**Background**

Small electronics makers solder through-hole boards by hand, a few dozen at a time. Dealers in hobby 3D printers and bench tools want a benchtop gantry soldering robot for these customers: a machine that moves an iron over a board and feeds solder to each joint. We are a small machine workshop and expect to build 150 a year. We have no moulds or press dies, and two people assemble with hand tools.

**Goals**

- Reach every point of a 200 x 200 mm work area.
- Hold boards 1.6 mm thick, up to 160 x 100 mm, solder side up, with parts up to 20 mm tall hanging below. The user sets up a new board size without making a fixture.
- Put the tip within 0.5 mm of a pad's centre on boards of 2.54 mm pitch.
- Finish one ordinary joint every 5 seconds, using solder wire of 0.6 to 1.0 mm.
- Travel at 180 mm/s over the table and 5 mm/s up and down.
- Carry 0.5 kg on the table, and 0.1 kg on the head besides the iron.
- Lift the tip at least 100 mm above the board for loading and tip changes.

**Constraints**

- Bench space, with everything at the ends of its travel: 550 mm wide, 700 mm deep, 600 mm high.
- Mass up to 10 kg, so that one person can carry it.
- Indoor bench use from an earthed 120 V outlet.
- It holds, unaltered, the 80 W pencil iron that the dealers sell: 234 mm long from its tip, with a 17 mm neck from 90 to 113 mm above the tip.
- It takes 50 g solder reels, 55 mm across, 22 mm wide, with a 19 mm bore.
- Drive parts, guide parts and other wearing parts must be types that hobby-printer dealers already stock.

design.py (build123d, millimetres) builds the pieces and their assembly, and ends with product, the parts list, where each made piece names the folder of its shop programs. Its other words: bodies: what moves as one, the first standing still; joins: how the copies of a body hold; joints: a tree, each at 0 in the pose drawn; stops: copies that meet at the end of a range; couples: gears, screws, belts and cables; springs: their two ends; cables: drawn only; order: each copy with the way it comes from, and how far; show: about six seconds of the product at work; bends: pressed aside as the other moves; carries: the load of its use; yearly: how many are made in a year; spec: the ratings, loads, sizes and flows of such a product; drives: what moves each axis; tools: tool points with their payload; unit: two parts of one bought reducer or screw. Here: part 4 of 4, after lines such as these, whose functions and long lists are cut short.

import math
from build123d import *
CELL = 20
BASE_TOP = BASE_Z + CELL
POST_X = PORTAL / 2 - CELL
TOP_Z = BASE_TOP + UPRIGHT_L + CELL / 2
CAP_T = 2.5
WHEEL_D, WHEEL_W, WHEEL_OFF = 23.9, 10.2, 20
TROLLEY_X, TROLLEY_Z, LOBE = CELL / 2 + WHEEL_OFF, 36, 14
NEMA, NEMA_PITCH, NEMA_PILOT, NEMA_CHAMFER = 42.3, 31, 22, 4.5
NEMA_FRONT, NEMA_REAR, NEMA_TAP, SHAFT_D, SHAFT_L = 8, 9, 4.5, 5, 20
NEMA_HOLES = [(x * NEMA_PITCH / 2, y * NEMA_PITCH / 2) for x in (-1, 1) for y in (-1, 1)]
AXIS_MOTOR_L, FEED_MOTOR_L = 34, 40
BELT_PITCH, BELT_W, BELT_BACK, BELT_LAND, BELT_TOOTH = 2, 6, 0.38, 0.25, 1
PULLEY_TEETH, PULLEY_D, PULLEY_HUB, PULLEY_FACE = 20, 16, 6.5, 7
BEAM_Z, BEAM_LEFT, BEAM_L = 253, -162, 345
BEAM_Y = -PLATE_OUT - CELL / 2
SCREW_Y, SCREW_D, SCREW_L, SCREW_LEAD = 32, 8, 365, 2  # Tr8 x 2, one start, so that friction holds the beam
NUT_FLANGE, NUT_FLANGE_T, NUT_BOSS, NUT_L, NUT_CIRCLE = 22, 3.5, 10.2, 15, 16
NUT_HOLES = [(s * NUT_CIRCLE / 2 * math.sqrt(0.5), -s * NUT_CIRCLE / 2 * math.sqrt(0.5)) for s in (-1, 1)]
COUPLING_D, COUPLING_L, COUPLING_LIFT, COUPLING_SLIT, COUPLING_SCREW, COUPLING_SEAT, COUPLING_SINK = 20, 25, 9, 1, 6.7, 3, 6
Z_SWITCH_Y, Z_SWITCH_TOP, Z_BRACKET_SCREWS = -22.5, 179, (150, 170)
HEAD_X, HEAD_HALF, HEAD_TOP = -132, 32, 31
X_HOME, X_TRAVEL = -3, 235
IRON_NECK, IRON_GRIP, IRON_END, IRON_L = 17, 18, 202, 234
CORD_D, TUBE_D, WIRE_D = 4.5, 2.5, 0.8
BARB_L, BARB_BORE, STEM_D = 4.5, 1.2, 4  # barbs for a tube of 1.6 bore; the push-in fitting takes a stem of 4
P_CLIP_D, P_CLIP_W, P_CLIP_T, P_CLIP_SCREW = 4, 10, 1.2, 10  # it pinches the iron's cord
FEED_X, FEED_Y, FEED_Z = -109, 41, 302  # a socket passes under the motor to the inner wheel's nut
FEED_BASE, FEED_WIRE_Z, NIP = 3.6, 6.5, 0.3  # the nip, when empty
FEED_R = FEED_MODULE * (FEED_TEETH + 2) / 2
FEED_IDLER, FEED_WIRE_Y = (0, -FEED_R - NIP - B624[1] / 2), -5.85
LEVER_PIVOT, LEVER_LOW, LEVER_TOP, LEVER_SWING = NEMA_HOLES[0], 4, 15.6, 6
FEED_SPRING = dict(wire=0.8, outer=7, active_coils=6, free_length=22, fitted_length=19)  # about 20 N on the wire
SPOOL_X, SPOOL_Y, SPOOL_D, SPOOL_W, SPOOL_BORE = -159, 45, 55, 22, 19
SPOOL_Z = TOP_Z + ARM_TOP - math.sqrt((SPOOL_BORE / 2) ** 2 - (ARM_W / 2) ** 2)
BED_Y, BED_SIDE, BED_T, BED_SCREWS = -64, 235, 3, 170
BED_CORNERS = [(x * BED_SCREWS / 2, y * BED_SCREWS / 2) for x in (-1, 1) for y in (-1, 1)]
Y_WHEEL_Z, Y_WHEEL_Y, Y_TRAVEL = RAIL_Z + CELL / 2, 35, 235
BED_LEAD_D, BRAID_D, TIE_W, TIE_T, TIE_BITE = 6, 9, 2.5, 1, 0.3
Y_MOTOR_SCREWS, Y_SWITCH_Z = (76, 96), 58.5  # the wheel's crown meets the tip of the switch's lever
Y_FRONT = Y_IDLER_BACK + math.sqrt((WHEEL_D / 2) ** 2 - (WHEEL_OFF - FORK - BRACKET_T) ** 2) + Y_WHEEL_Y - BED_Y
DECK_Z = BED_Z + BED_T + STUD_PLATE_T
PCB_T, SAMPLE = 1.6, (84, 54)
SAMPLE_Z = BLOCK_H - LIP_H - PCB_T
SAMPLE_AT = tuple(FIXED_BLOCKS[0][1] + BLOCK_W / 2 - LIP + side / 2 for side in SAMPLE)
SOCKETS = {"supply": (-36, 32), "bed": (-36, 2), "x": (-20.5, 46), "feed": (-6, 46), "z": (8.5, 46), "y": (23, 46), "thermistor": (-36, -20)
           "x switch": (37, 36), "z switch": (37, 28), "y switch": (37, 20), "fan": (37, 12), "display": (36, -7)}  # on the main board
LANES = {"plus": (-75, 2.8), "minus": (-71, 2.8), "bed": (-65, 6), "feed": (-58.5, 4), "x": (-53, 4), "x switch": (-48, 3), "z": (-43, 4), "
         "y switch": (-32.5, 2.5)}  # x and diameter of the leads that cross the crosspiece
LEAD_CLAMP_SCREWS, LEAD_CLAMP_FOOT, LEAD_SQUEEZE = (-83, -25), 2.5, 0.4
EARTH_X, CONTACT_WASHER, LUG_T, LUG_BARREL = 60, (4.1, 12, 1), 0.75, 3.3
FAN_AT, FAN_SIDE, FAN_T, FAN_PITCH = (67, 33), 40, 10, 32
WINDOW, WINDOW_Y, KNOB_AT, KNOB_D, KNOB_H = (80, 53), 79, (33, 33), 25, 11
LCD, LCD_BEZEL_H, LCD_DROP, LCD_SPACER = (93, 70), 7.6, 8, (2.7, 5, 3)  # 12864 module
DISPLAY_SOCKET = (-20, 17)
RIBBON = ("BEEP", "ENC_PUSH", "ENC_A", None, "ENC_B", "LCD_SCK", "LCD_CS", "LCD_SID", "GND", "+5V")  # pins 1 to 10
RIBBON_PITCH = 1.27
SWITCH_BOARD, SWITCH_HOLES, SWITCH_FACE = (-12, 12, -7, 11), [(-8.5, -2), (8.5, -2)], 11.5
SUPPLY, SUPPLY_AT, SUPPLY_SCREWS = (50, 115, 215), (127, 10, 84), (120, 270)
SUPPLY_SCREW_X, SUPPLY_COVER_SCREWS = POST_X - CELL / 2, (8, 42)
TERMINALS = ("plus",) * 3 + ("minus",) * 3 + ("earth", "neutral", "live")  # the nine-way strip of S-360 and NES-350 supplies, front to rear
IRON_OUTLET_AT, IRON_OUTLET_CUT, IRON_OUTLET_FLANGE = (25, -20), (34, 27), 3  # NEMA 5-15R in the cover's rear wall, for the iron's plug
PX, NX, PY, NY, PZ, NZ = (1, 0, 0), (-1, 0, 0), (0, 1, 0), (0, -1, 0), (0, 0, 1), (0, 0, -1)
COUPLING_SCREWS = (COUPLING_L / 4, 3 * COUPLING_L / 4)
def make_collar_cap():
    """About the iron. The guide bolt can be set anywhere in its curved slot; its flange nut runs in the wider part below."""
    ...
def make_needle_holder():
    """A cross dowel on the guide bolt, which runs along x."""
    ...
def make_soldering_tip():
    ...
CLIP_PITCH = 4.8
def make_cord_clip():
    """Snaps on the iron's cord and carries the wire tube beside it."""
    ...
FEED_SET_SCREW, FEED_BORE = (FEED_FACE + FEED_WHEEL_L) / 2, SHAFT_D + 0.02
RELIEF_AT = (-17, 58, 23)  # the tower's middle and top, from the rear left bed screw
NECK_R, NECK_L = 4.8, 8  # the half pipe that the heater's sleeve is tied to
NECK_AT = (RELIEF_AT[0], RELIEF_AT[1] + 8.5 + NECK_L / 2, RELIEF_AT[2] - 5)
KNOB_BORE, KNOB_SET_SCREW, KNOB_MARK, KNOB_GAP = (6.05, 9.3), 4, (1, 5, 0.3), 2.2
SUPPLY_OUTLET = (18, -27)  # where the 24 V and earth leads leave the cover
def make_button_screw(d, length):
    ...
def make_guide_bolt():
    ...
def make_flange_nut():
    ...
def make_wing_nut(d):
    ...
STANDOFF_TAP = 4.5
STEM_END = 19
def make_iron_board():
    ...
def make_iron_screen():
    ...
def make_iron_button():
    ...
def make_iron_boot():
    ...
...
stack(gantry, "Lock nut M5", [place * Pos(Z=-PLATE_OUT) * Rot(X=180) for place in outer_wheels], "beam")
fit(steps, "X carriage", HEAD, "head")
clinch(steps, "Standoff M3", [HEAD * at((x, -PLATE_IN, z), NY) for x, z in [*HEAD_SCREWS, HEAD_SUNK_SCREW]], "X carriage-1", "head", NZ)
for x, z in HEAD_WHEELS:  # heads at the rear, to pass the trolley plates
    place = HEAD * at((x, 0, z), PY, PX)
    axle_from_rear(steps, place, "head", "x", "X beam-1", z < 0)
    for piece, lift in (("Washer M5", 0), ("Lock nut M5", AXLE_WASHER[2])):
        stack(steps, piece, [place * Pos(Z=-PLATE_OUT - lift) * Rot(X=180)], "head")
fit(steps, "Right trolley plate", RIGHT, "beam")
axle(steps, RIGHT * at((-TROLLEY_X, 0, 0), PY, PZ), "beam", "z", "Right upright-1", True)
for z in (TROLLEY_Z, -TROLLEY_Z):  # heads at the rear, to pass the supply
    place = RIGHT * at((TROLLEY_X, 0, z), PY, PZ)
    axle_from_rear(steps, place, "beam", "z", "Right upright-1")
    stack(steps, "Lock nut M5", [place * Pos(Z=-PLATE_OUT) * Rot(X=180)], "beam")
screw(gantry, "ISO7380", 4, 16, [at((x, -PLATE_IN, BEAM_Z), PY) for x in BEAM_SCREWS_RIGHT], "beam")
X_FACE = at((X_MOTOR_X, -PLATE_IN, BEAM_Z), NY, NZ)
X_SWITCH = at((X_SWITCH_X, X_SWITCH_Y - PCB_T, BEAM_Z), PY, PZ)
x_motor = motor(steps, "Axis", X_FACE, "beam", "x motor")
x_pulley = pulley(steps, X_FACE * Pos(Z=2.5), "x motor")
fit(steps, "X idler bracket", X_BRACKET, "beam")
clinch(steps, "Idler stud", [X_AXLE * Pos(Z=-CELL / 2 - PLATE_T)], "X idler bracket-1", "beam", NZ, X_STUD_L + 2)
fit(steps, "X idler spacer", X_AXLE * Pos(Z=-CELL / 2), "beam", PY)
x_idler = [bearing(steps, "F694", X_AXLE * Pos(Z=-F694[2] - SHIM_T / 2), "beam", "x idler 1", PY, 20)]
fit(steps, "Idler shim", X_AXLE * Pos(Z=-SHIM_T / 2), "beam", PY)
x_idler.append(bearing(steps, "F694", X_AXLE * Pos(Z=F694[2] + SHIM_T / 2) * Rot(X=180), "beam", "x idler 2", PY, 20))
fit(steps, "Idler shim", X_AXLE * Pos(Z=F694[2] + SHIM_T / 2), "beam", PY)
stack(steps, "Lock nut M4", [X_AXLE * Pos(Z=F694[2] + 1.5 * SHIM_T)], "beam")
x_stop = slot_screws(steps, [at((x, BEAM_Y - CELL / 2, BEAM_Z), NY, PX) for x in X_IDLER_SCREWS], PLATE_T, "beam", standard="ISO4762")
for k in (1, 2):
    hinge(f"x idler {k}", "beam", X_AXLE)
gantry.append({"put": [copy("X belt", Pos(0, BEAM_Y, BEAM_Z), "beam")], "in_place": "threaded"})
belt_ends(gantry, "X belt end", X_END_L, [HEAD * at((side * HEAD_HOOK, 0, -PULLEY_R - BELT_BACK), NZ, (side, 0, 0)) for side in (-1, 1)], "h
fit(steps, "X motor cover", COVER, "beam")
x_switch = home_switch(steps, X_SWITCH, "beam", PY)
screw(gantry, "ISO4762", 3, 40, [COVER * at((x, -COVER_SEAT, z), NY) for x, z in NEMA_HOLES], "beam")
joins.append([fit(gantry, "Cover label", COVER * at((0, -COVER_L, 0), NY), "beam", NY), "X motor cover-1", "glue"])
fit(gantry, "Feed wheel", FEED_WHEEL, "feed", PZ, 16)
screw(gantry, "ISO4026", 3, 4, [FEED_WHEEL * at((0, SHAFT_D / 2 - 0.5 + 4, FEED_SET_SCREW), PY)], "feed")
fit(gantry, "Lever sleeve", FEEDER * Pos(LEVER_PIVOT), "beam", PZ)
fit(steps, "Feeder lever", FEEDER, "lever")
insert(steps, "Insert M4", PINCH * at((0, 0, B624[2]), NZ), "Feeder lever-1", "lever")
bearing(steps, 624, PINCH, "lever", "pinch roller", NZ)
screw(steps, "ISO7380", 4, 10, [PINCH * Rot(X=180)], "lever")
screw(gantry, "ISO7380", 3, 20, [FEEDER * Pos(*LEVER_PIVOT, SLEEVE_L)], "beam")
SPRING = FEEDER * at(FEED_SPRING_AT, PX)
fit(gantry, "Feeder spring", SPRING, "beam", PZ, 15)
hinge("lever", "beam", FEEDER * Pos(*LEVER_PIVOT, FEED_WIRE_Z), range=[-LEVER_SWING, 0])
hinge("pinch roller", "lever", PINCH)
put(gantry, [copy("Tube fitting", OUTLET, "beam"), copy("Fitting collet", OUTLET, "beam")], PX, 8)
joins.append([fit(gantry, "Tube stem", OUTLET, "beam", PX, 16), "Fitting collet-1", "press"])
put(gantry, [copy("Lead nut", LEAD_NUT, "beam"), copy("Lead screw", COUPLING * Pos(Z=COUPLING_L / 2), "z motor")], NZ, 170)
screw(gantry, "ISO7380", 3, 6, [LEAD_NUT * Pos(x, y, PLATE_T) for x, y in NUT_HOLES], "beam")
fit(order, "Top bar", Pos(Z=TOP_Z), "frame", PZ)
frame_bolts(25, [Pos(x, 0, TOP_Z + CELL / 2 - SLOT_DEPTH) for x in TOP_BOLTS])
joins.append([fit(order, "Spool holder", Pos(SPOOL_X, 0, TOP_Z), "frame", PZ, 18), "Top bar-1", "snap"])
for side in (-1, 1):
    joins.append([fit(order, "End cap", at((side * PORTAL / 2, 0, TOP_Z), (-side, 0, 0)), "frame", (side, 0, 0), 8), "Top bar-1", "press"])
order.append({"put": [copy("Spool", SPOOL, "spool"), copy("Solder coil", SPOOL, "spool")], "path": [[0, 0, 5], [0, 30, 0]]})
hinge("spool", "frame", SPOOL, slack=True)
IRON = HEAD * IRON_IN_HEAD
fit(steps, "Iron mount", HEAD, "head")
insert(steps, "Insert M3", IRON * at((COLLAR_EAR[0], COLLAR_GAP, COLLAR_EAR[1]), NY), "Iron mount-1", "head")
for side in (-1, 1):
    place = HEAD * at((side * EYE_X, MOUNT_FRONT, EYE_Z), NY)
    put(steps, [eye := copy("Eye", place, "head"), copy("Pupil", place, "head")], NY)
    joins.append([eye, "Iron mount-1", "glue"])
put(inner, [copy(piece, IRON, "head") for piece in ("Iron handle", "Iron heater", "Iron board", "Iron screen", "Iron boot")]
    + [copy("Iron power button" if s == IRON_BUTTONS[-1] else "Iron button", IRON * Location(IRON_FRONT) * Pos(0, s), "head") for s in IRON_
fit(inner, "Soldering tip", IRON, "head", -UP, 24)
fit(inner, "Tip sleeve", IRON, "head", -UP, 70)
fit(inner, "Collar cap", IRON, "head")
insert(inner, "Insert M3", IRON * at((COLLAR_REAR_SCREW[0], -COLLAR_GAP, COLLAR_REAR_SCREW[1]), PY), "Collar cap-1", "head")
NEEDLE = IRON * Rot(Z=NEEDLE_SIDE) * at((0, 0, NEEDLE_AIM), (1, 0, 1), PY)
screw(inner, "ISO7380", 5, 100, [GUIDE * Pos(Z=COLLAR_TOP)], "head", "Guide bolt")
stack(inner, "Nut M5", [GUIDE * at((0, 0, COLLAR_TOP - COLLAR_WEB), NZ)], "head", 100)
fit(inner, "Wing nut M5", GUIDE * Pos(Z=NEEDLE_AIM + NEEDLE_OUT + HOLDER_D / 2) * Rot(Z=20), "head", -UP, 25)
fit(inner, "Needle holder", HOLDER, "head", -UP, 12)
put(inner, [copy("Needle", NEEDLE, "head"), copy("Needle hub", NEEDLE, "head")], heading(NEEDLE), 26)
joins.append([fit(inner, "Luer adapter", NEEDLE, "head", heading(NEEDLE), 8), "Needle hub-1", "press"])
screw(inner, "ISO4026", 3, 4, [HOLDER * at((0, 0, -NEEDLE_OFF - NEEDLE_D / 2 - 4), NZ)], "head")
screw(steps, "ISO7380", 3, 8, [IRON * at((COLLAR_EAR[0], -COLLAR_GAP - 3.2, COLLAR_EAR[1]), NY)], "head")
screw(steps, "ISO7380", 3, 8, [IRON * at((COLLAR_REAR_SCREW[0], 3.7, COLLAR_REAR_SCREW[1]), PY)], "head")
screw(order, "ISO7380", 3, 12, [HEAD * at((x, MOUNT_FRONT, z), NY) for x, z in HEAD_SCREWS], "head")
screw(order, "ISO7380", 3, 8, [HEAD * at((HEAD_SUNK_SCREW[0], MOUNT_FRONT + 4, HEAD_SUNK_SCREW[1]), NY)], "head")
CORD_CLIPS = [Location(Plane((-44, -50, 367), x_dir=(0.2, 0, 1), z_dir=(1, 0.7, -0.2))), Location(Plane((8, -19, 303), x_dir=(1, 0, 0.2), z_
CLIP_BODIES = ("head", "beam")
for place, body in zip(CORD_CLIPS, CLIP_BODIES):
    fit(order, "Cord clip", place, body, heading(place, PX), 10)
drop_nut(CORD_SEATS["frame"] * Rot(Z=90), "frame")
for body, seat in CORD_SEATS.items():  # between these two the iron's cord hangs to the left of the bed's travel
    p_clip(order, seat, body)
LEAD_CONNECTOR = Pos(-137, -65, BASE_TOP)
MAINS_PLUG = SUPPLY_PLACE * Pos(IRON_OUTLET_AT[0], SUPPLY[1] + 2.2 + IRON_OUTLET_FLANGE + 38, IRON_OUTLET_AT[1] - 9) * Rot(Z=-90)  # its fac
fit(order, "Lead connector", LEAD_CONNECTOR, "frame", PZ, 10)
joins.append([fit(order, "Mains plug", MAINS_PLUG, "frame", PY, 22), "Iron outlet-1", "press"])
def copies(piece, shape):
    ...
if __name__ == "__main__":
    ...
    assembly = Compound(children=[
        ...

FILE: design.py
        *copies("Iron heater", make_iron_heater()),  # Iron heater
        *copies("Iron board", make_iron_board()),  # Iron board
        *copies("Iron screen", make_iron_screen()),  # Iron screen
        *copies("Iron boot", make_iron_boot()),  # Iron boot
        *copies("Iron button", make_iron_button()),  # Iron button
        *copies("Iron power button", make_iron_button()),  # Iron power button
        *copies("Soldering tip", make_soldering_tip()),  # Soldering tip
        *copies("Tip sleeve", make_tip_sleeve()),  # Tip sleeve
        *copies("Collar cap", make_collar_cap()),  # Collar cap
        *copies("Guide bolt", make_guide_bolt()),  # Guide bolt
        *copies("Nut M5", make_flange_nut()),  # Nut M5
        *copies("Wing nut M5", make_wing_nut(5)),  # Wing nut M5
        *copies("Needle holder", make_needle_holder()),  # Needle holder
        *copies("Needle", make_needle()),  # Needle
        *copies("Needle hub", make_needle_hub()),  # Needle hub
        *copies("Luer adapter", make_luer_adapter()),  # Luer adapter
        *copies("Button screw M3x8", make_button_screw(3, 8)),  # Button screw M3x8
        *copies("Button screw M3x12", make_button_screw(3, 12)),  # Button screw M3x12
        *copies("Cord clip", make_cord_clip()),  # Cord clip
        *copies("P-clip", make_p_clip()),  # P-clip
        *copies("Lead connector", make_lead_connector()),  # Lead connector
        *copies("Mains plug", make_mains_plug()),  # Mains plug
    ])


# ======================================================================== product
def made(name, material, finish, **more):
    return {name: {"folder": name.lower().replace(" ", "_").replace("-", "_"), "material": material, "finish": finish, **more}}


def bought(name, sold_as, material=None, finish=None, grams=None, **more):
    return {name: {"bought": sold_as, **{k: v for k, v in (("material", material), ("finish", finish), ("grams", grams)) if v}, **more}}


def thread(male, d, pitch, start, end):
    return {"male": male, "d": d, "pitch": pitch, "from": list(start), "to": list(end)}


def point(place, *local):
    return [round(v, 2) for v in (place * Pos(*local)).position]


def through(body, place, local, way):
    return [body, point(place, *local), [round(v, 3) for v in heading(place, way).normalized()]]


def via(body, x, y, z, *way):
    return through(body, Pos(), (x, y, z), way)


def cable(d, finish, *points):
    return {"d": d, "finish": finish, "through": list(points)}


BLACK, GREY, COATED, BRIGHT = "#1d1d1f plastic", "#c9cacc plastic", "#232425 paint", "stainless steel"
pieces = {}
for name in ("Left base", "Right base", "Crosspiece", "Y rail", "Left upright", "Right upright", "Top bar", "X beam"):
    pieces |= made(name, "aluminium 6063-T6", "#1b1c1d anodised")
for name in ("Left trolley plate", "Right trolley plate", "Feeder bracket", "X carriage", "X idler bracket", "Z switch bracket", "Y idler bracket", "Y motor bracket", "Controller box", "Controller lid", "Console"):
    pieces |= made(name, "steel DC01", COATED)
for name in ("Z motor mount", "X motor cover", "Feeder body", "Feeder lever", "Hand wheel", "Strain relief", "Lead clamp"):
    pieces |= made(name, "ABS", BLACK)
pieces |= made("Supply cover", "ABS V0", BLACK)
for name in ("Spool holder", "Z riser", "Cord clip", "Fixed block", "Clamp block", "Clamp finger", "Corner clamp"):
    pieces |= made(name, "PETG", GREY)
for name in ("Iron mount", "Collar cap"):
    pieces |= made(name, "ASA", GREY)
for name in ("Main board", "Display board", "Switch board"):
    pieces |= made(name, "FR4", "black plastic")
pieces |= made("Foot pad", "rubber", "black rubber") | made("Cover label", "PET", "white plastic")
pieces |= made("Y carriage", "aluminium 5052-H32", "#1b1c1d anodised") | made("Bed", "aluminium 5052-H32", "aluminium") | made("Y idler spacer", "PA6", "white plastic")
pieces |= made("Wheel spacer", "aluminium 6061-T6", "aluminium") | made("X idler spacer", "aluminium 6061-T6", "aluminium")
for name in ("Needle holder", "Lever sleeve"):
    pieces |= made(name, "brass C360", "brass")
pieces |= made("Bed spring", "spring steel", "zinc steel") | made("Feeder spring", "spring steel", "zinc steel")

for name, (standard, d, length) in screws.items():
    pieces |= bought(name, f"{standard} {'' if standard == 'TAPPING' else 'M'}{d}x{length}", finish="blackened steel" if standard == "ISO4026" or length in (25, 35, 45) and standard == "ISO4762" else BRIGHT)
for name, sold_as in (("Lock nut M5", "ISO7040 M5"), ("Lock nut M8", "ISO7040 M8"), ("Lock nut M3", "ISO10511 M3"), ("Lock nut M4", "ISO10511 M4"), ("Nut M4", "ISO4032 M4"),
                      ("Wing nut M3", "DIN315 M3"), ("Wing nut M5", "DIN315 M5"), ("Washer M4", "ISO7089 M4"), ("Washer M5", "ISO7089 M5"),
                      ("Standoff M3", "STANDOFF M3x5"), ("Standoff M2.5", "STANDOFF M2.5x5"), ("Clinch nut", "CLINCH M3")):
    pieces |= bought(name, sold_as, finish=BRIGHT)
pieces |= bought("Insert M3", "INSERT M3x4", finish="brass") | bought("Insert M4", "INSERT M4x6", finish="brass") | bought("Insert M6", "INSERT M6x6", finish="brass")
pieces |= bought("Idler shim", "shim ring 4 x 6 x 1", "steel", BRIGHT, 0.12) | bought("Idler stud", "STUD M4x25", finish=COATED)
pieces |= bought("Spring washer M5", "spring lock washer M5, DIN 7980, square section, 5.1 x 8.8 x 1.6", "steel", "blackened steel", 0.5)
pieces |= bought("Contact washer", "serrated contact washer M4, 4.1 x 12 x 1", "steel", "zinc steel", 0.8) | bought("Earth lug", "bare crimp ring terminal M4, 0.5-1.5 mm2", "copper, tinned", "tin", 0.56)
pieces |= bought("End cap", "end cap for profile 20 x 20, slot 6, with barbed pin", "PA6", BLACK, 1.4)
pieces |= bought("Slot nut", "sliding nut for profile 20, slot 6, M5, steel", "mild steel", "zinc steel", 2.2, threads=[thread(False, 5, 0.8, (0, 0, 1.5), (0, 0, -3))])
pieces |= bought("Hammer nut", "hammer nut for profile 20, slot 6, M4, steel", "mild steel", "zinc steel", 1.2, threads=[thread(False, 4, 0.7, (0, 0, 1.3), (0, 0, -3.1))])
pieces |= bought("Blind standoff", "blind self-clinching standoff M2.5 x 8, black", "steel", COATED, 0.7, threads=[thread(False, 2.5, 0.45, (0, 0, LCD_DROP), (0, 0, LCD_DROP - STANDOFF_TAP))])
SOLD = "V-slot wheel 24 x 10, acetal, with two 625ZZ ball bearings and their shim pressed in"
pieces |= bought("V-wheel", SOLD, "acetal (POM)", BLACK, 3.2) | bought("Shim", SOLD, "steel", BRIGHT, 0.45)
pieces |= bought("Eccentric", "eccentric spacer for V-slot wheels, hexagon 10, bore 5, 9 long", "stainless steel 303", BRIGHT, 4.8)
pieces |= bought("Coupling", "rigid clamp coupling 20 x 25, bores 5 and 8", "aluminium", "aluminium", 17, threads=[thread(False, 3, 0.5, (COUPLING_SCREW, COUPLING_SLIT / 2, z), (COUPLING_SCREW, 7.5, z)) for z in COUPLING_SCREWS])
pieces |= bought("Feed wheel", "extruder drive gear 11 x 11, 26 teeth, bore 5", "brass", "brass", 6.5, threads=[thread(False, 3, 0.5, (0, FEED_R, FEED_SET_SCREW), (0, SHAFT_D / 2, FEED_SET_SCREW))])
pieces |= bought("Knob", "control knob 25 x 11 for a 6 mm shaft, with set screw hole M3", "aluminium", "#2a2a2c anodised", 13.5, threads=[thread(False, 3, 0.5, (0, KNOB_D / 2, KNOB_SET_SCREW), (0, KNOB_BORE[0] / 2, KNOB_SET_SCREW))])
pieces |= bought("Studded plate", "toy-brick baseplate, 8 mm pitch, cut to 29 x 29 studs", "ABS", "#bfc3c5 plastic", 110)
for size, sold_as, inner, outer in ((625, SOLD, 1.3, 3.5), (624, "BEARING 624", None, None), ("F694", "flanged ball bearing F694ZZ, 4 x 11 x 4", 0.5, 1.5), ("F688", "flanged ball bearing F688ZZ, 8 x 16 x 5", 1.3, 3)):
    pieces |= bought(f"Bearing {size} inner ring", sold_as, "bearing steel", BRIGHT, inner) | bought(f"Bearing {size} outer ring", sold_as, "bearing steel", BRIGHT, outer)
pieces |= bought("Guide bolt", "flanged button head bolt M5 x 100, class 10.9, fully threaded, black", "steel", "blackened steel", 14.5, threads=[thread(True, 5, 0.8, (0, 0, 0), (0, 0, -100))])
pieces |= bought("Nut M5", "serrated flange nut M5, class 8, zinc plated, DIN 6923", "steel", "zinc steel", 2.1, threads=[thread(False, 5, 0.8, (0, 0, 0), (0, 0, 5))])
SOLD = "solderable breadboard 84 x 54"
pieces |= bought("Sample board", SOLD, "FR4", "#14a060 plastic", 12, prop=True) | bought("Sample pads", SOLD, "copper", "tin", 0.6, prop=True)
for kind, sold_as, grams in (("Axis", "NEMA stepper motor 17, 42 x 34, D shaft 5, 0.28 N m, 0.84 A", 163), ("Feed", "NEMA stepper motor 17, 42 x 40, D shaft 5, 0.4 N m, 1 A", 223)):
    pieces |= bought(f"{kind} motor caps", sold_as, "die-cast aluminium", "aluminium", 53, threads=[thread(False, 3, 0.5, (x, y, 0), (x, y, -NEMA_TAP)) for x, y in NEMA_HOLES])
    pieces |= bought(f"{kind} motor stator", sold_as, "laminated steel", "black paint", grams) | bought(f"{kind} motor shaft", sold_as, "stainless steel 303", "ground steel", 4)
pieces |= bought("Motor plug", "JST PH plug, six ways, keyed", "PA6", "white plastic", 0.4) | bought("Lead connector", "JST XH plug and wire socket, three ways", "PA6", "white plastic", 1)
pieces |= bought("Pulley", "GT2 printer pulley with one flange, 20 teeth, 14.5 long, bore 5", "aluminium", "aluminium", 5, threads=[thread(False, 3, 0.5, Vector(w) * 8 + (0, 0, PULLEY_HUB / 2), Vector(w) * 2.5 + (0, 0, PULLEY_HUB / 2)) for w in (PX, PY)])
for axis in "XY":
    pieces |= bought(f"{axis} belt", f"timing belt GT2, 6 wide, cut to length for {axis}", "rubber", "black rubber", 6, flexible=True) | bought(f"{axis} belt end", f"end of the {axis} timing belt, GT2, 6 wide", "rubber", "black rubber", 0.2, flexible=True)
pieces |= bought("Belt crimp", "brass crimp ferrule for 6 mm belt", "brass", "brass", 1.2)
SOLD = "lead screw Tr8 x 2, single start, 365 long, with flanged brass nut"
pieces |= bought("Lead screw", SOLD, "stainless steel 304", "rolled steel", 115) | bought("Lead nut", SOLD, "brass", "brass", 14, threads=[thread(False, 3, 0.5, (x, y, 0), (x, y, -NUT_FLANGE_T)) for x, y in NUT_HOLES])
SOLD = "lever microswitch 12.8 x 6.5, right-angle pins, 1 A"
pieces |= bought("Switch body", SOLD, "PBT", BLACK, 0.6) | bought("Switch lever", SOLD, "stainless spring steel 301", BRIGHT, 0.1, flexible=True)
SOLD = "push-in fitting M6 for 4 mm tube"
pieces |= bought("Tube fitting", SOLD, "brass", "brass", 5, threads=[thread(True, 6, 1, (0, 0, 0), (0, 0, -5))]) | bought("Fitting collet", SOLD, "acetal", "white plastic", 0.3)
SOLD = "digital pencil soldering iron 120 V 80 W, earthed, with thermostat and thermal fuse"
pieces |= bought("Iron handle", SOLD, "PA6-GF30 V0", "#262628 plastic", 30) | bought("Iron heater", SOLD, "ceramic and stainless steel", BRIGHT, 10, threads=[thread(True, 10, 1, (0, 0, 67), (0, 0, 59))])
pieces |= bought("Iron board", SOLD, "FR4", "green plastic", 6) | bought("Iron screen", SOLD, "glass", "#7f8c78 plastic", 0.1) | bought("Iron boot", SOLD, "PVC", "#262628 plastic", 3)
pieces |= bought("Iron button", SOLD, "silicone", "#8fd0ee plastic", 0.1) | bought("Iron power button", SOLD, "silicone", "#e8382c plastic", 0.1)
pieces |= bought("Tip sleeve", "tip sleeve with nut M10 x 1 for 900M tips", "stainless steel 304", BRIGHT, 11, threads=[thread(False, 10, 1, (0, 0, 66.5), (0, 0, 58))])
pieces |= bought("Soldering tip", "soldering tip 900M-T-B, conical, iron-plated copper with chromed shank, for lead-free solder", "copper", "chrome", 6)
SOLD = "blunt dispensing needle with Luer hub, 16 gauge, 38 long"
pieces |= bought("Needle", SOLD, "stainless steel 304", BRIGHT, 0.3) | bought("Needle hub", SOLD, "PP", "#35d6a0 plastic", 0.3)
pieces |= bought("Luer adapter", "male Luer slip adapter with barb for 1.6 bore tube", "PP", "#e6e4e0 plastic", 0.15) | bought("Tube stem", "plug-in stem 4 mm with barb for 1.6 bore tube", "acetal", "white plastic", 0.3)
pieces |= bought("P-clip", "nylon P-clip 4 mm, 10 wide, M4, black", "PA6", BLACK, 0.55, flexible=True) | bought("Cable tie", "cable tie 2.5 x 100, nylon, 80 N", "PA66", BLACK, 0.2, flexible=True)
pieces |= bought("Eye", "stick-on wobble eye 10", "PS", "white plastic", 0.1) | bought("Pupil", "stick-on wobble eye 10", "PS", "black plastic", 0.01)
SOLD = "lead-free solder wire 0.8 mm, 50 g on its spool"
pieces |= bought("Spool", SOLD, "PP", "#17c80f plastic", 9) | bought("Solder coil", SOLD, "tin", "tin", 50)
pieces |= bought("Binder clip", "binder clip 19", "spring steel", "black paint", 1.6, flexible=True) | bought("Clip handle", "binder clip 19", "spring steel", BRIGHT, 0.4)
pieces |= bought("Bed heater", "foil heater 24 V 220 W with thermistor and thermal fuse, self-adhesive", "polyimide", "black plastic", 25)
pieces |= bought("Fan frame", "axial fan 40 x 40 x 10, 24 V 2 W", "PBT", BLACK, 9) | bought("Fan rotor", "axial fan 40 x 40 x 10, 24 V 2 W", "PBT", BLACK, 5)
SOLD = "graphic LCD module 12864, 128 x 64 dots, 93 x 70, 5 V, with pin header"
pieces |= bought("Display bezel", SOLD, "steel", "black paint", 14) | bought("Display glass", SOLD, "glass", "#0a3f86 plastic", 34)
pieces |= bought("Display carrier", SOLD, "FR4", "green plastic", 20) | bought("Display header", SOLD, "PBT and tinned brass", BLACK, 1)
pieces |= bought("Display spacer", "round spacer M2.5 x 3, bore 2.7, outside 5, nylon", "PA6", "white plastic", 0.05)
SOLD = "EC11 menu encoder with push switch, short bush, 20 detents"
pieces |= bought("Encoder body", SOLD, "zinc", "zinc steel", 3) | bought("Encoder shaft", SOLD, "aluminium", "aluminium", 1.5)
pieces |= bought("Power supply", "enclosed power supply 24 V 360 W, 15 A, 215 x 115 x 50, with fan", "aluminium", "#dcdddd paint", 850,
                 threads=[thread(False, 4, 0.7, (x, y, z - SUPPLY_AT[2]), (x, y + depth, z - SUPPLY_AT[2])) for x in SUPPLY_COVER_SCREWS for z in SUPPLY_SCREWS for y, depth in ((0, 7), (SUPPLY[1], -7))])
pieces |= bought("Iron outlet", "wired snap-in outlet NEMA 5-15R with earth contact, 15 A, 125 V", "PA6 V0", BLACK, 24)
SOLD = "wired C14 mains inlet module with slow 6.3 A fuse and lit two-pole rocker switch, 250 V"
pieces |= bought("Mains inlet", SOLD, "PA6 V0", BLACK, 26) | bought("Mains rocker", SOLD, "PC", "#c8161c plastic", 1.5) | bought("Mains plug", "moulded mains plug NEMA 5-15P, with earth pin", "PVC", BLACK, 30)

# Electrics
#   Mains 120 V, 4.8 A: inlet (slow 6.3 A fuse and two-pole rocker, which stops all drives and the iron) -> L, N and earth leads -> supply, 4.1 A -> outlet for the iron's own earthed cord, 80 W.
#   Earth: the supply's terminal -> the screw on the crosspiece -> through the heater's sleeve to the bed's own screw.
#   24 V 15 A: supply -> red and black leads -> main board J1 and its fuse -> four TMC2226 drivers (2 A each), the fan (J11, 0.1 A) and the bed heater (J12, 9.2 A, switched by Q1; thermistor on J14).
#   5 V 1 A: the main board's converter -> processor, USB bridge, display; 3.3 V for the card.
#   X motor 0.84 A: driver U2, J2. Feed motor 1 A: U5, J5. X switch: J6. These three run in the sleeve that loops up to the beam.
#   Y motor 0.84 A: U3, J3. Y switch: J7. Z motor, limited to 0.2 A: U4, J4. Z switch: J8, through the three-colour extension lead.
#   The home switches are closed at rest and have their pull-ups on the main board, so that a broken lead reads as struck and stops the move.
#   Display, knob and beeper: J9, ten-way ribbon. There are no brakes or encoders on the axes.
def socket(name, x=0, y=0):
    """A lead's start in its plug on the main board."""
    return through("frame", MAIN, (SOCKETS[name][0] + x, SOCKETS[name][1] + y, PCB_T + 4), PZ)


def out_of_box(lead, way=1):
    """Up through the lid's notch, and back over the crosspiece under the clamp; -1 is the way in."""
    x, d = LANES[lead]
    path = [(-33, 33, 0.6, 1), (-16, BASE_TOP + d / 2 + 1.5, 1, 0), *[(y, BASE_TOP + (d - LEAD_SQUEEZE) / 2, 1, 0) for y in (3, 19)]]
    return [via("frame", x, y, z, 0, way * v, way * w) for y, z, v, w in path[::way]]


def in_lug(body, place, way):
    return through(body, place, (8, 0, LUG_BARREL / 2), way)


def into_motor(body, face, length):
    return [through(body, face, (0, -NEMA / 2 - y, 4.5 - length), PY) for y in (12, 7.4)]


def into_switch(body, place, x=0):
    return through(body, place, (x, SWITCH_BOARD[2] + 3, PCB_T + 2.4), PY)


def terminal(pole, way=PZ):
    """The supply's first screw terminal of that pole."""
    return through("frame", SUPPLY_PLACE, (19.5, 13.5 + 9.5 * TERMINALS.index(pole), 10), way)


def in_p_clip(body, way):
    return [through(body, CORD_SEATS[body], (-P_CLIP_SCREW, way * y, P_CLIP_T + P_CLIP_D / 2), (0, way, 0)) for y in (-P_CLIP_W / 2, P_CLIP_W / 2)]


def in_clip(k, x, way):
    return [through(CLIP_BODIES[k], CORD_CLIPS[k], (x, 0, z * way[2]), way) for z in (-3, 3)]


LEAD = "black rubber"
OUTLET_Y, OUTLET_Z = SUPPLY_AT[1] + SUPPLY_OUTLET[0], SUPPLY_AT[2] + SUPPLY_OUTLET[1]
IN_COVER = {"minus": [via("frame", 144, 28, 62, -1, -0.6, -0.5)], "neutral": [via("frame", 138, 76, 76, 0, 1, 0.3)]}  # black passes under red, and blue beside the earth lead
# The service loops for the X travel hang behind the beam. The feeder's P-clip grips the cord 400 from the iron's boot, and the tube is cut to 555
CORD_LOOP = [via("beam", 22, 20, 261, 0.2, 1, -0.6), via("beam", 12, 94, 232, -1, 0.7, 0.1), via("beam", -24, 92, 250, -1, -0.9, 1), via("beam", -52, 72, 286, -1, 0, 1)]
TUBE_LOOP = [via("beam", -21, 66, 284, 0.8, 0.9, -1), via("beam", 11, 66, 259, 1, -0.7, -0.3), via("beam", 28, 23, 268, -0.2, -1, 0.5)]
TUBE = [through("beam", OUTLET, (0, 0, STEM_END), PZ), through("beam", OUTLET, (0, 0, STEM_END + BARB_L + 3), PZ), *TUBE_LOOP, *in_clip(1, CLIP_PITCH, NZ), *in_clip(0, CLIP_PITCH, NZ),
        via("head", -81, -85, 358, -1, -0.5, -0.8), via("head", -131, -100, 288, -0.45, -0.15, -1), via("head", -149, -108, 236, -0.15, -0.05, -1),
        through("head", NEEDLE, (0, 0, LUER_END + BARB_L + 1), NZ), through("head", NEEDLE, (0, 0, LUER_END), NZ)]
SLEEVE = [through("bed", RELIEF, (RELIEF_AT[0], 32, 15), PY), *[through("bed", RELIEF, (NECK_AT[0], NECK_AT[1] + y, NECK_AT[2]), PY) for y in (-12, NECK_L / 2)], via("bed", -102, 122, 114, 0, 1, 0.5), via("bed", -104, 160, 116, 0, 1, -0.4),
          via("frame", -112, 235, 50, 0, 0.1, -1), via("frame", -105, 180, 10, 0.2, -1, 0), via("frame", -76, 62, 40, 0.3, -1, 0.3)]
X_LOOP = [via("frame", -100, 130, 20, -0.3, 1, 0), via("frame", -140, 160, 75, -0.3, -0.4, 1), via("frame", -162, 72, 140, -0.6, -0.7, 1), via("beam", -190, 46, 186, -0.7, -0.5, 1)]
FEED_LOOP = [via("frame", -108, 150, 12, -0.3, 1, -0.1), via("frame", -132, 222, 40, -0.1, 0.1, 1), via("frame", -135, 192, 95, 0, -0.7, 1), via("frame", -135, 148, 146, 0, -1, 1.1), via("beam", -133, 112, 195, 0.1, -0.5, 1)]
HEATER = [through("bed", RELIEF, (RELIEF_AT[0], 18, 15.5), PY), *SLEEVE, *out_of_box("bed", -1)]
RIBBON_WIRES = [(colour, ((len(RIBBON) - 1) / 2 - k) * RIBBON_PITCH) for k, colour in enumerate(("brown", "red", "orange", "yellow", "green", "blue", "purple", "grey", "white", "black"))]  # pins 1 to 10
cables = [
    # solder: spool, feeder, PTFE tube, needle, tip
    cable(WIRE_D, "tin", via("frame", SPOOL_X - 21.4, SPOOL_Y + 11, SPOOL_Z, -0.2, 0, -1), via("beam", -178, 50, 345, 0.5, -0.1, -1), via("beam", -143, 40, 312, 1, -0.4, -0.45), through("beam", FEEDER, (-20, FEED_WIRE_Y, FEED_WIRE_Z), PX),
          through("beam", OUTLET, (0, 0, -6), PZ), *TUBE, through("head", NEEDLE, (0, 0, 1.5), NZ)),
    cable(TUBE_D, "white plastic", *TUBE),

    # the iron's cord
    cable(CORD_D, "black rubber", through("head", IRON, (0, 0, 190), PZ), through("head", IRON, (0, 0, IRON_L - 1), PZ), *in_clip(0, 0, PZ), *in_clip(1, 0, PZ),
          *CORD_LOOP, *in_p_clip("beam", 1), via("beam", -130, 98, 276, -0.5, 0.4, -1), via("beam", -140, 104, 200, 0, 0.1, -1), via("frame", -142, 150, 122, 0, 1, -0.7),
          via("frame", -140, 232, 62, 0, 0.2, -1), via("frame", -142, 190, 32, -0.1, -1, 0.2), *in_p_clip("frame", -1), via("frame", -127, 100, 47, 1, 0, 0), via("frame", -100, 135, 34, 0.5, 1, -0.5), via("frame", -45, 222, 5, 0.8, 1, -0.2),
          via("frame", 35, 260, 2.4, 1, 0, 0), through("frame", MAINS_PLUG, (0, 0, 9), PX)),
    # mains inside the supply cover: live, neutral, earth
    *[cable(2, colour, through("frame", INLET, (x, y, -29), NZ), *IN_COVER.get(pole, []), terminal(pole)) for colour, x, y, pole in (("brown plastic", -4, 11, "live"), ("blue plastic", 4, 11, "neutral"), ("green plastic", 0, -11.5, "earth"))],
    # on from the supply's terminals to the iron's outlet
    *[cable(2, colour, through("frame", IRON_OUTLET, (x, IRON_OUTLET_CUT[1] / 2 - 0.3, -12), PY), terminal(pole, NX)) for colour, x, pole in (("brown plastic", -5, "live"), ("blue plastic", -9, "neutral"), ("green plastic", -13, "earth"))],
    # 24 V to the main board, behind the crosspiece and under the Y rail
    *[cable(2.8, colour, terminal(lead, NZ), *IN_COVER.get(lead, []), via("frame", 126, OUTLET_Y + o, OUTLET_Z, -1, 0, 0), via("frame", 80, 34 + o, 36, -1, 0, -0.5), via("frame", 0, 50 + o, 22, -1, 0, 0), via("frame", -64 - o, 44 + o, 36, -1, -0.8, 0.6),
            *out_of_box(lead, -1), via("frame", -95, -58 + o, 28, -1, -0.7, -0.1), [*socket("supply", o)[:2], NZ]) for lead, colour, o in (("plus", "red plastic", 1.5), ("minus", LEAD, -1.5))],
    # earth to the frame, and on to the bed
    cable(1.8, "green plastic", terminal("earth", NZ), via("frame", 140, 44, 80, -0.3, -1, -0.3), via("frame", 126, OUTLET_Y, OUTLET_Z + 2.5, -1, 0, 0), via("frame", 90, 24, 36, -1, -0.1, -0.6), in_lug("frame", FRAME_LUGS[0], NX)),
    cable(1.8, "green plastic", in_lug("bed", BED_LUG, PX), *SLEEVE, via("frame", -56, 30, 30, 1, -0.6, -0.2), via("frame", 0, 24, 30, 1, 0, 0), in_lug("frame", FRAME_LUGS[1], NX)),
    # the loop to the beam: X motor, X switch, feed motor
    cable(4, LEAD, socket("x"), via("frame", -74, -47, 26, 1, 0.2, 0.3), *out_of_box("x"), *X_LOOP, via("beam", -232, 19, 236, -0.1, -0.25, 1), *into_motor("beam", X_FACE, AXIS_MOTOR_L)),
    cable(3, LEAD, socket("x switch"), via("frame", -44, -50, 28, -1, 0.8, 0.3), *out_of_box("x switch"), *X_LOOP,
          via("beam", -224, 0, 212, -0.3, -1, 0.2), via("beam", -222, -28, 238, 0.7, -0.2, 0.7), via("beam", -210, -31, 243.5, 1, -0.3, 0), via("beam", -197, -41, 249, 1, -0.3, 0.5), into_switch("beam", X_SWITCH)),
    cable(4, LEAD, socket("feed"), *out_of_box("feed"), *FEED_LOOP, via("beam", FEED_X - 6, 94, 248, 0.3, -0.5, 1), *into_motor("beam", FEED_FACE_AT, FEED_MOTOR_L)),
    *[cable(BRAID_D, "#2b2b2d plastic", *loop) for loop in (X_LOOP, FEED_LOOP)],  # their braided sleeves
    # Z motor, Y motor, Y switch
    cable(4, LEAD, socket("z"), *out_of_box("z"), via("frame", -70, 60, 30, -1, 0.8, 0), via("frame", -128, 84, 47, -1, 0, 0.1), *into_motor("frame", Z_FACE * Rot(Z=180), AXIS_MOTOR_L)),
    cable(4, LEAD, socket("y"), *out_of_box("y"), via("frame", -42, 85, 26, 0, 1, -0.3), via("frame", -41.5, 130, 16, 0, 1, 0), *into_motor("frame", Y_FACE, AXIS_MOTOR_L)),
    cable(2.5, LEAD, socket("y switch"), *out_of_box("y switch"), via("frame", -28, 60, 30, 0.2, 1, -0.4), via("frame", 0, 105, 24, 1, 1, 0), via("frame", 24, 146, 42, 0, 0.3, 1), via("frame", 19.5, 132, Y_SWITCH_Z, 0, -1, 0), into_switch("frame", Y_SWITCH)),
    # Z switch: a black lead to the connector, then three wires up the slot behind the riser
    cable(2.5, LEAD, socket("z switch"), via("frame", -70, -68, 27, -1, 0.2, 0.1), via("frame", -108, -30, 33, -1, 0.3, 0.5), via("frame", -121, -26, 44, -0.7, -0.2, 1), via("frame", -135, -40, 46, -0.3, -1, -0.1), through("frame", LEAD_CONNECTOR, (0, 9, 3), NY)),
    *[cable(1.4, colour, through("frame", LEAD_CONNECTOR, (-o, -9, 3), NY), via("frame", -146, -82 + o, 45, -1, 0, 0), via("frame", -156 + o, -60, 45, 0, 1, 0), via("frame", -155 + o, -13, 43.3, 0, 1, 0), via("frame", -155 + o, -6, 54, 0, 0, 1),
            via("frame", -155 + o, -6, 118, 0, 0, 1), via("frame", -156 + o, -14, 140, -0.1, -0.7, 1), into_switch("frame", Z_SWITCH, o)) for colour, o in (("yellow plastic", -1.5), ("red plastic", 0), (LEAD, 1.5))],
    # bed heater and its thermistor, in one sleeve
    cable(BED_LEAD_D, LEAD, *HEATER, via("frame", -90, -75, 31, -0.7, -0.7, -0.1), [*socket("bed")[:2], NZ]),
    cable(1.6, LEAD, *HEATER, via("frame", -92, -98, 28, -0.5, -1, -0.1), [*socket("thermistor")[:2], NZ]),
    # fan, and the display's ribbon along the crosspiece
    *[cable(1.2, colour, socket("fan", o), via("frame", -35 + o, -89, 27, -0.3, -0.6, 1), through("frame", FAN, (15 + o / 2, FAN_SIDE / 2, 4), NY)) for colour, o in (("red plastic", -1.25), (LEAD, 1.25))],
    *[cable(RIBBON_PITCH, f"{colour} plastic", socket("display", 0, o), via("frame", -26, -80, 27 - o, 0.1, 1, 0), via("frame", -8, -24, 27 - o, 1, 0, 0), via("frame", 100, -22, 27 - o, 1, 0, 0), via("frame", 118, -30 - o, 44, 0.4, -0.4, 1),
            via("frame", 138, -46 - o, 50, 1, -0.3, 0.1), through("frame", DISPLAY, (DISPLAY_SOCKET[0], DISPLAY_SOCKET[1] - o, -5), PZ)) for colour, o in RIBBON_WIRES],
]

Z_UP = TOP_Z - CELL / 2 - BEAM_Z - TROLLEY_Z - math.sqrt((WHEEL_D / 2) ** 2 - (TROLLEY_X - CELL - CAP_T) ** 2)
Z_DOWN = Z_SWITCH_TOP - (BEAM_Z - TROLLEY_Z - 15)
BELT_RATIO = 360 / (PULLEY_TEETH * BELT_PITCH)
TIP = IRON.position
PAD = (SAMPLE_AT[0] - 1.27 - TIP.X, TIP.Y - BED_Y - SAMPLE_AT[1] - 6.35, DECK_Z + SAMPLE_Z + PCB_T + 0.3 - TIP.Z)

product = {
    "name": "Gantry soldering robot",
    "yearly": 150,
    "pieces": pieces,
    "bodies": bodies,
    "joins": joins,
    "joints": [
        {"name": "y", "type": "slide", "on": "frame", "moves": "bed", "at": [0, BED_Y, Y_WHEEL_Z], "axis": PY, "range": [round(Y_FRONT, 2), round(Y_FRONT + Y_TRAVEL, 2)]},
        {"name": "z", "type": "slide", "on": "frame", "moves": "beam", "at": [-POST_X, 0, BEAM_Z], "axis": PZ, "range": [Z_DOWN, round(Z_UP, 2)]},
        {"name": "x", "type": "slide", "on": "beam", "moves": "head", "at": [HEAD_X, BEAM_Y, BEAM_Z], "axis": PX, "range": [X_HOME, X_HOME + X_TRAVEL]},
        *joints,
    ],
    "stops": [
        {"joint": "x", "at": X_HOME, "between": ["X carriage-1", x_switch[0]]},
        {"joint": "x", "at": X_HOME + X_TRAVEL, "between": ["X carriage-1", x_stop[0]]},
        {"joint": "y", "at": round(Y_FRONT, 2), "between": ["V-wheel-1", "Y idler bracket-1"]},
        {"joint": "y", "at": round(Y_FRONT + Y_TRAVEL, 2), "between": ["V-wheel-4", y_switch[0]]},
        {"joint": "z", "at": Z_DOWN, "between": ["Left trolley plate-1", z_switch[0]]},
        {"joint": "z", "at": round(Z_UP, 2), "between": ["V-wheel-6", "End cap-1"]},
        {"joint": "lever", "at": 0, "between": ["Feeder lever-1", "Feeder body-1"]},
        {"joint": "lever", "at": -LEVER_SWING, "between": ["Feeder lever-1", "Feeder body-1"]},
    ],
    "bends": [[x_switch[1], "X carriage-1"], [y_switch[1], "V-wheel-4"], [z_switch[1], "Left trolley plate-1"]],
    "couples": [
        {"follows": "x motor", "drive": "x", "ratio": BELT_RATIO, "between": [x_pulley, "X belt end-1"], "belt": "X belt-1"},
        {"follows": "y motor", "drive": "y", "ratio": -BELT_RATIO, "between": [y_pulley, "Y belt end-2"], "belt": "Y belt-1"},
        {"follows": "z motor", "drive": "z", "ratio": -360 / SCREW_LEAD, "between": ["Lead screw-1", "Lead nut-1"], "unit": True},
        *[{"follows": f"x idler {k}", "drive": "x motor", "between": [rings[1], x_pulley], "belt": "X belt-1"} for k, rings in enumerate(x_idler, 1)],
        *[{"follows": f"y idler {k}", "drive": "y motor", "between": [rings[1], y_pulley], "belt": "Y belt-1"} for k, rings in enumerate(y_idler, 1)],
        *couples,
    ],
    "springs": [{"copy": "Feeder spring-1", "from": ["lever", point(SPRING)], "to": ["beam", point(SPRING, 0, 0, FEED_SPRING["fitted_length"])]},
                *[{"copy": name, "from": ["bed", point(Y_PLATE, x, y, BED_T)], "to": ["bed", point(BED, x, y, 0)]} for name, (x, y) in zip(bed_springs, BED_CORNERS)]],
    "drives": [
        {"joint": "x", "by": [x_motor[0], x_motor[2]], "rated": 22, "peak": 44, "speed": 180},
        {"joint": "y", "by": [y_motor[0], y_motor[2]], "rated": 22, "peak": 44, "speed": 180},
        {"joint": "z", "by": [z_motor[0], z_motor[2]], "rated": 50, "peak": 100, "speed": 5},  # at 0.2 A and a thread friction of 0.1; without current, the thread's friction holds the beam
        {"joint": "feed", "by": [feed_motor[0], feed_motor[2]], "rated": 0.2, "peak": 0.4, "speed": 255},
    ],
    "tools": [{"on": "Soldering tip-1", "at": point(IRON), "payload_kg": 0.1}, {"on": "Studded plate-1", "at": point(DECK), "payload_kg": 0.5}],
    "carries": [{"on": ["Studded plate-1"], "newtons": 5}],
    "cables": cables,
    "order": order,
    "show": [
        {"move": {"x": round(PAD[0], 1), "y": round(PAD[1], 1), "z": -4}, "seconds": 0.9},
        {"move": {"z": round(PAD[2], 1)}, "seconds": 2.1},
        {"move": {"feed": 60, "pinch roller": -52}, "seconds": 0.4},
        {"move": {"z": round(PAD[2] + 2, 1)}, "seconds": 0.4},
        {"move": {"x": round(PAD[0] + 25.4, 1), "y": round(PAD[1] + 12.7, 1)}, "seconds": 0.3},
        {"move": {"z": round(PAD[2], 1)}, "seconds": 0.4},
        {"move": {"feed": 120, "pinch roller": -104}, "seconds": 0.4},
        {"move": {"z": -4}, "seconds": 2.1},
        {"move": {"x": 200, "y": -80}, "seconds": 1.1},
    ],
    "spec": {"size": [445, None, 473], "grams": 7200, "volts": 120, "watts": 440,
             "hot": {"Soldering tip-1": 330, "Iron heater-1": 350, "Iron handle-1": 45, "Bed heater-1": 40},
             "mates": [["Axis motor caps-1", "NEMA 17"]]},
}
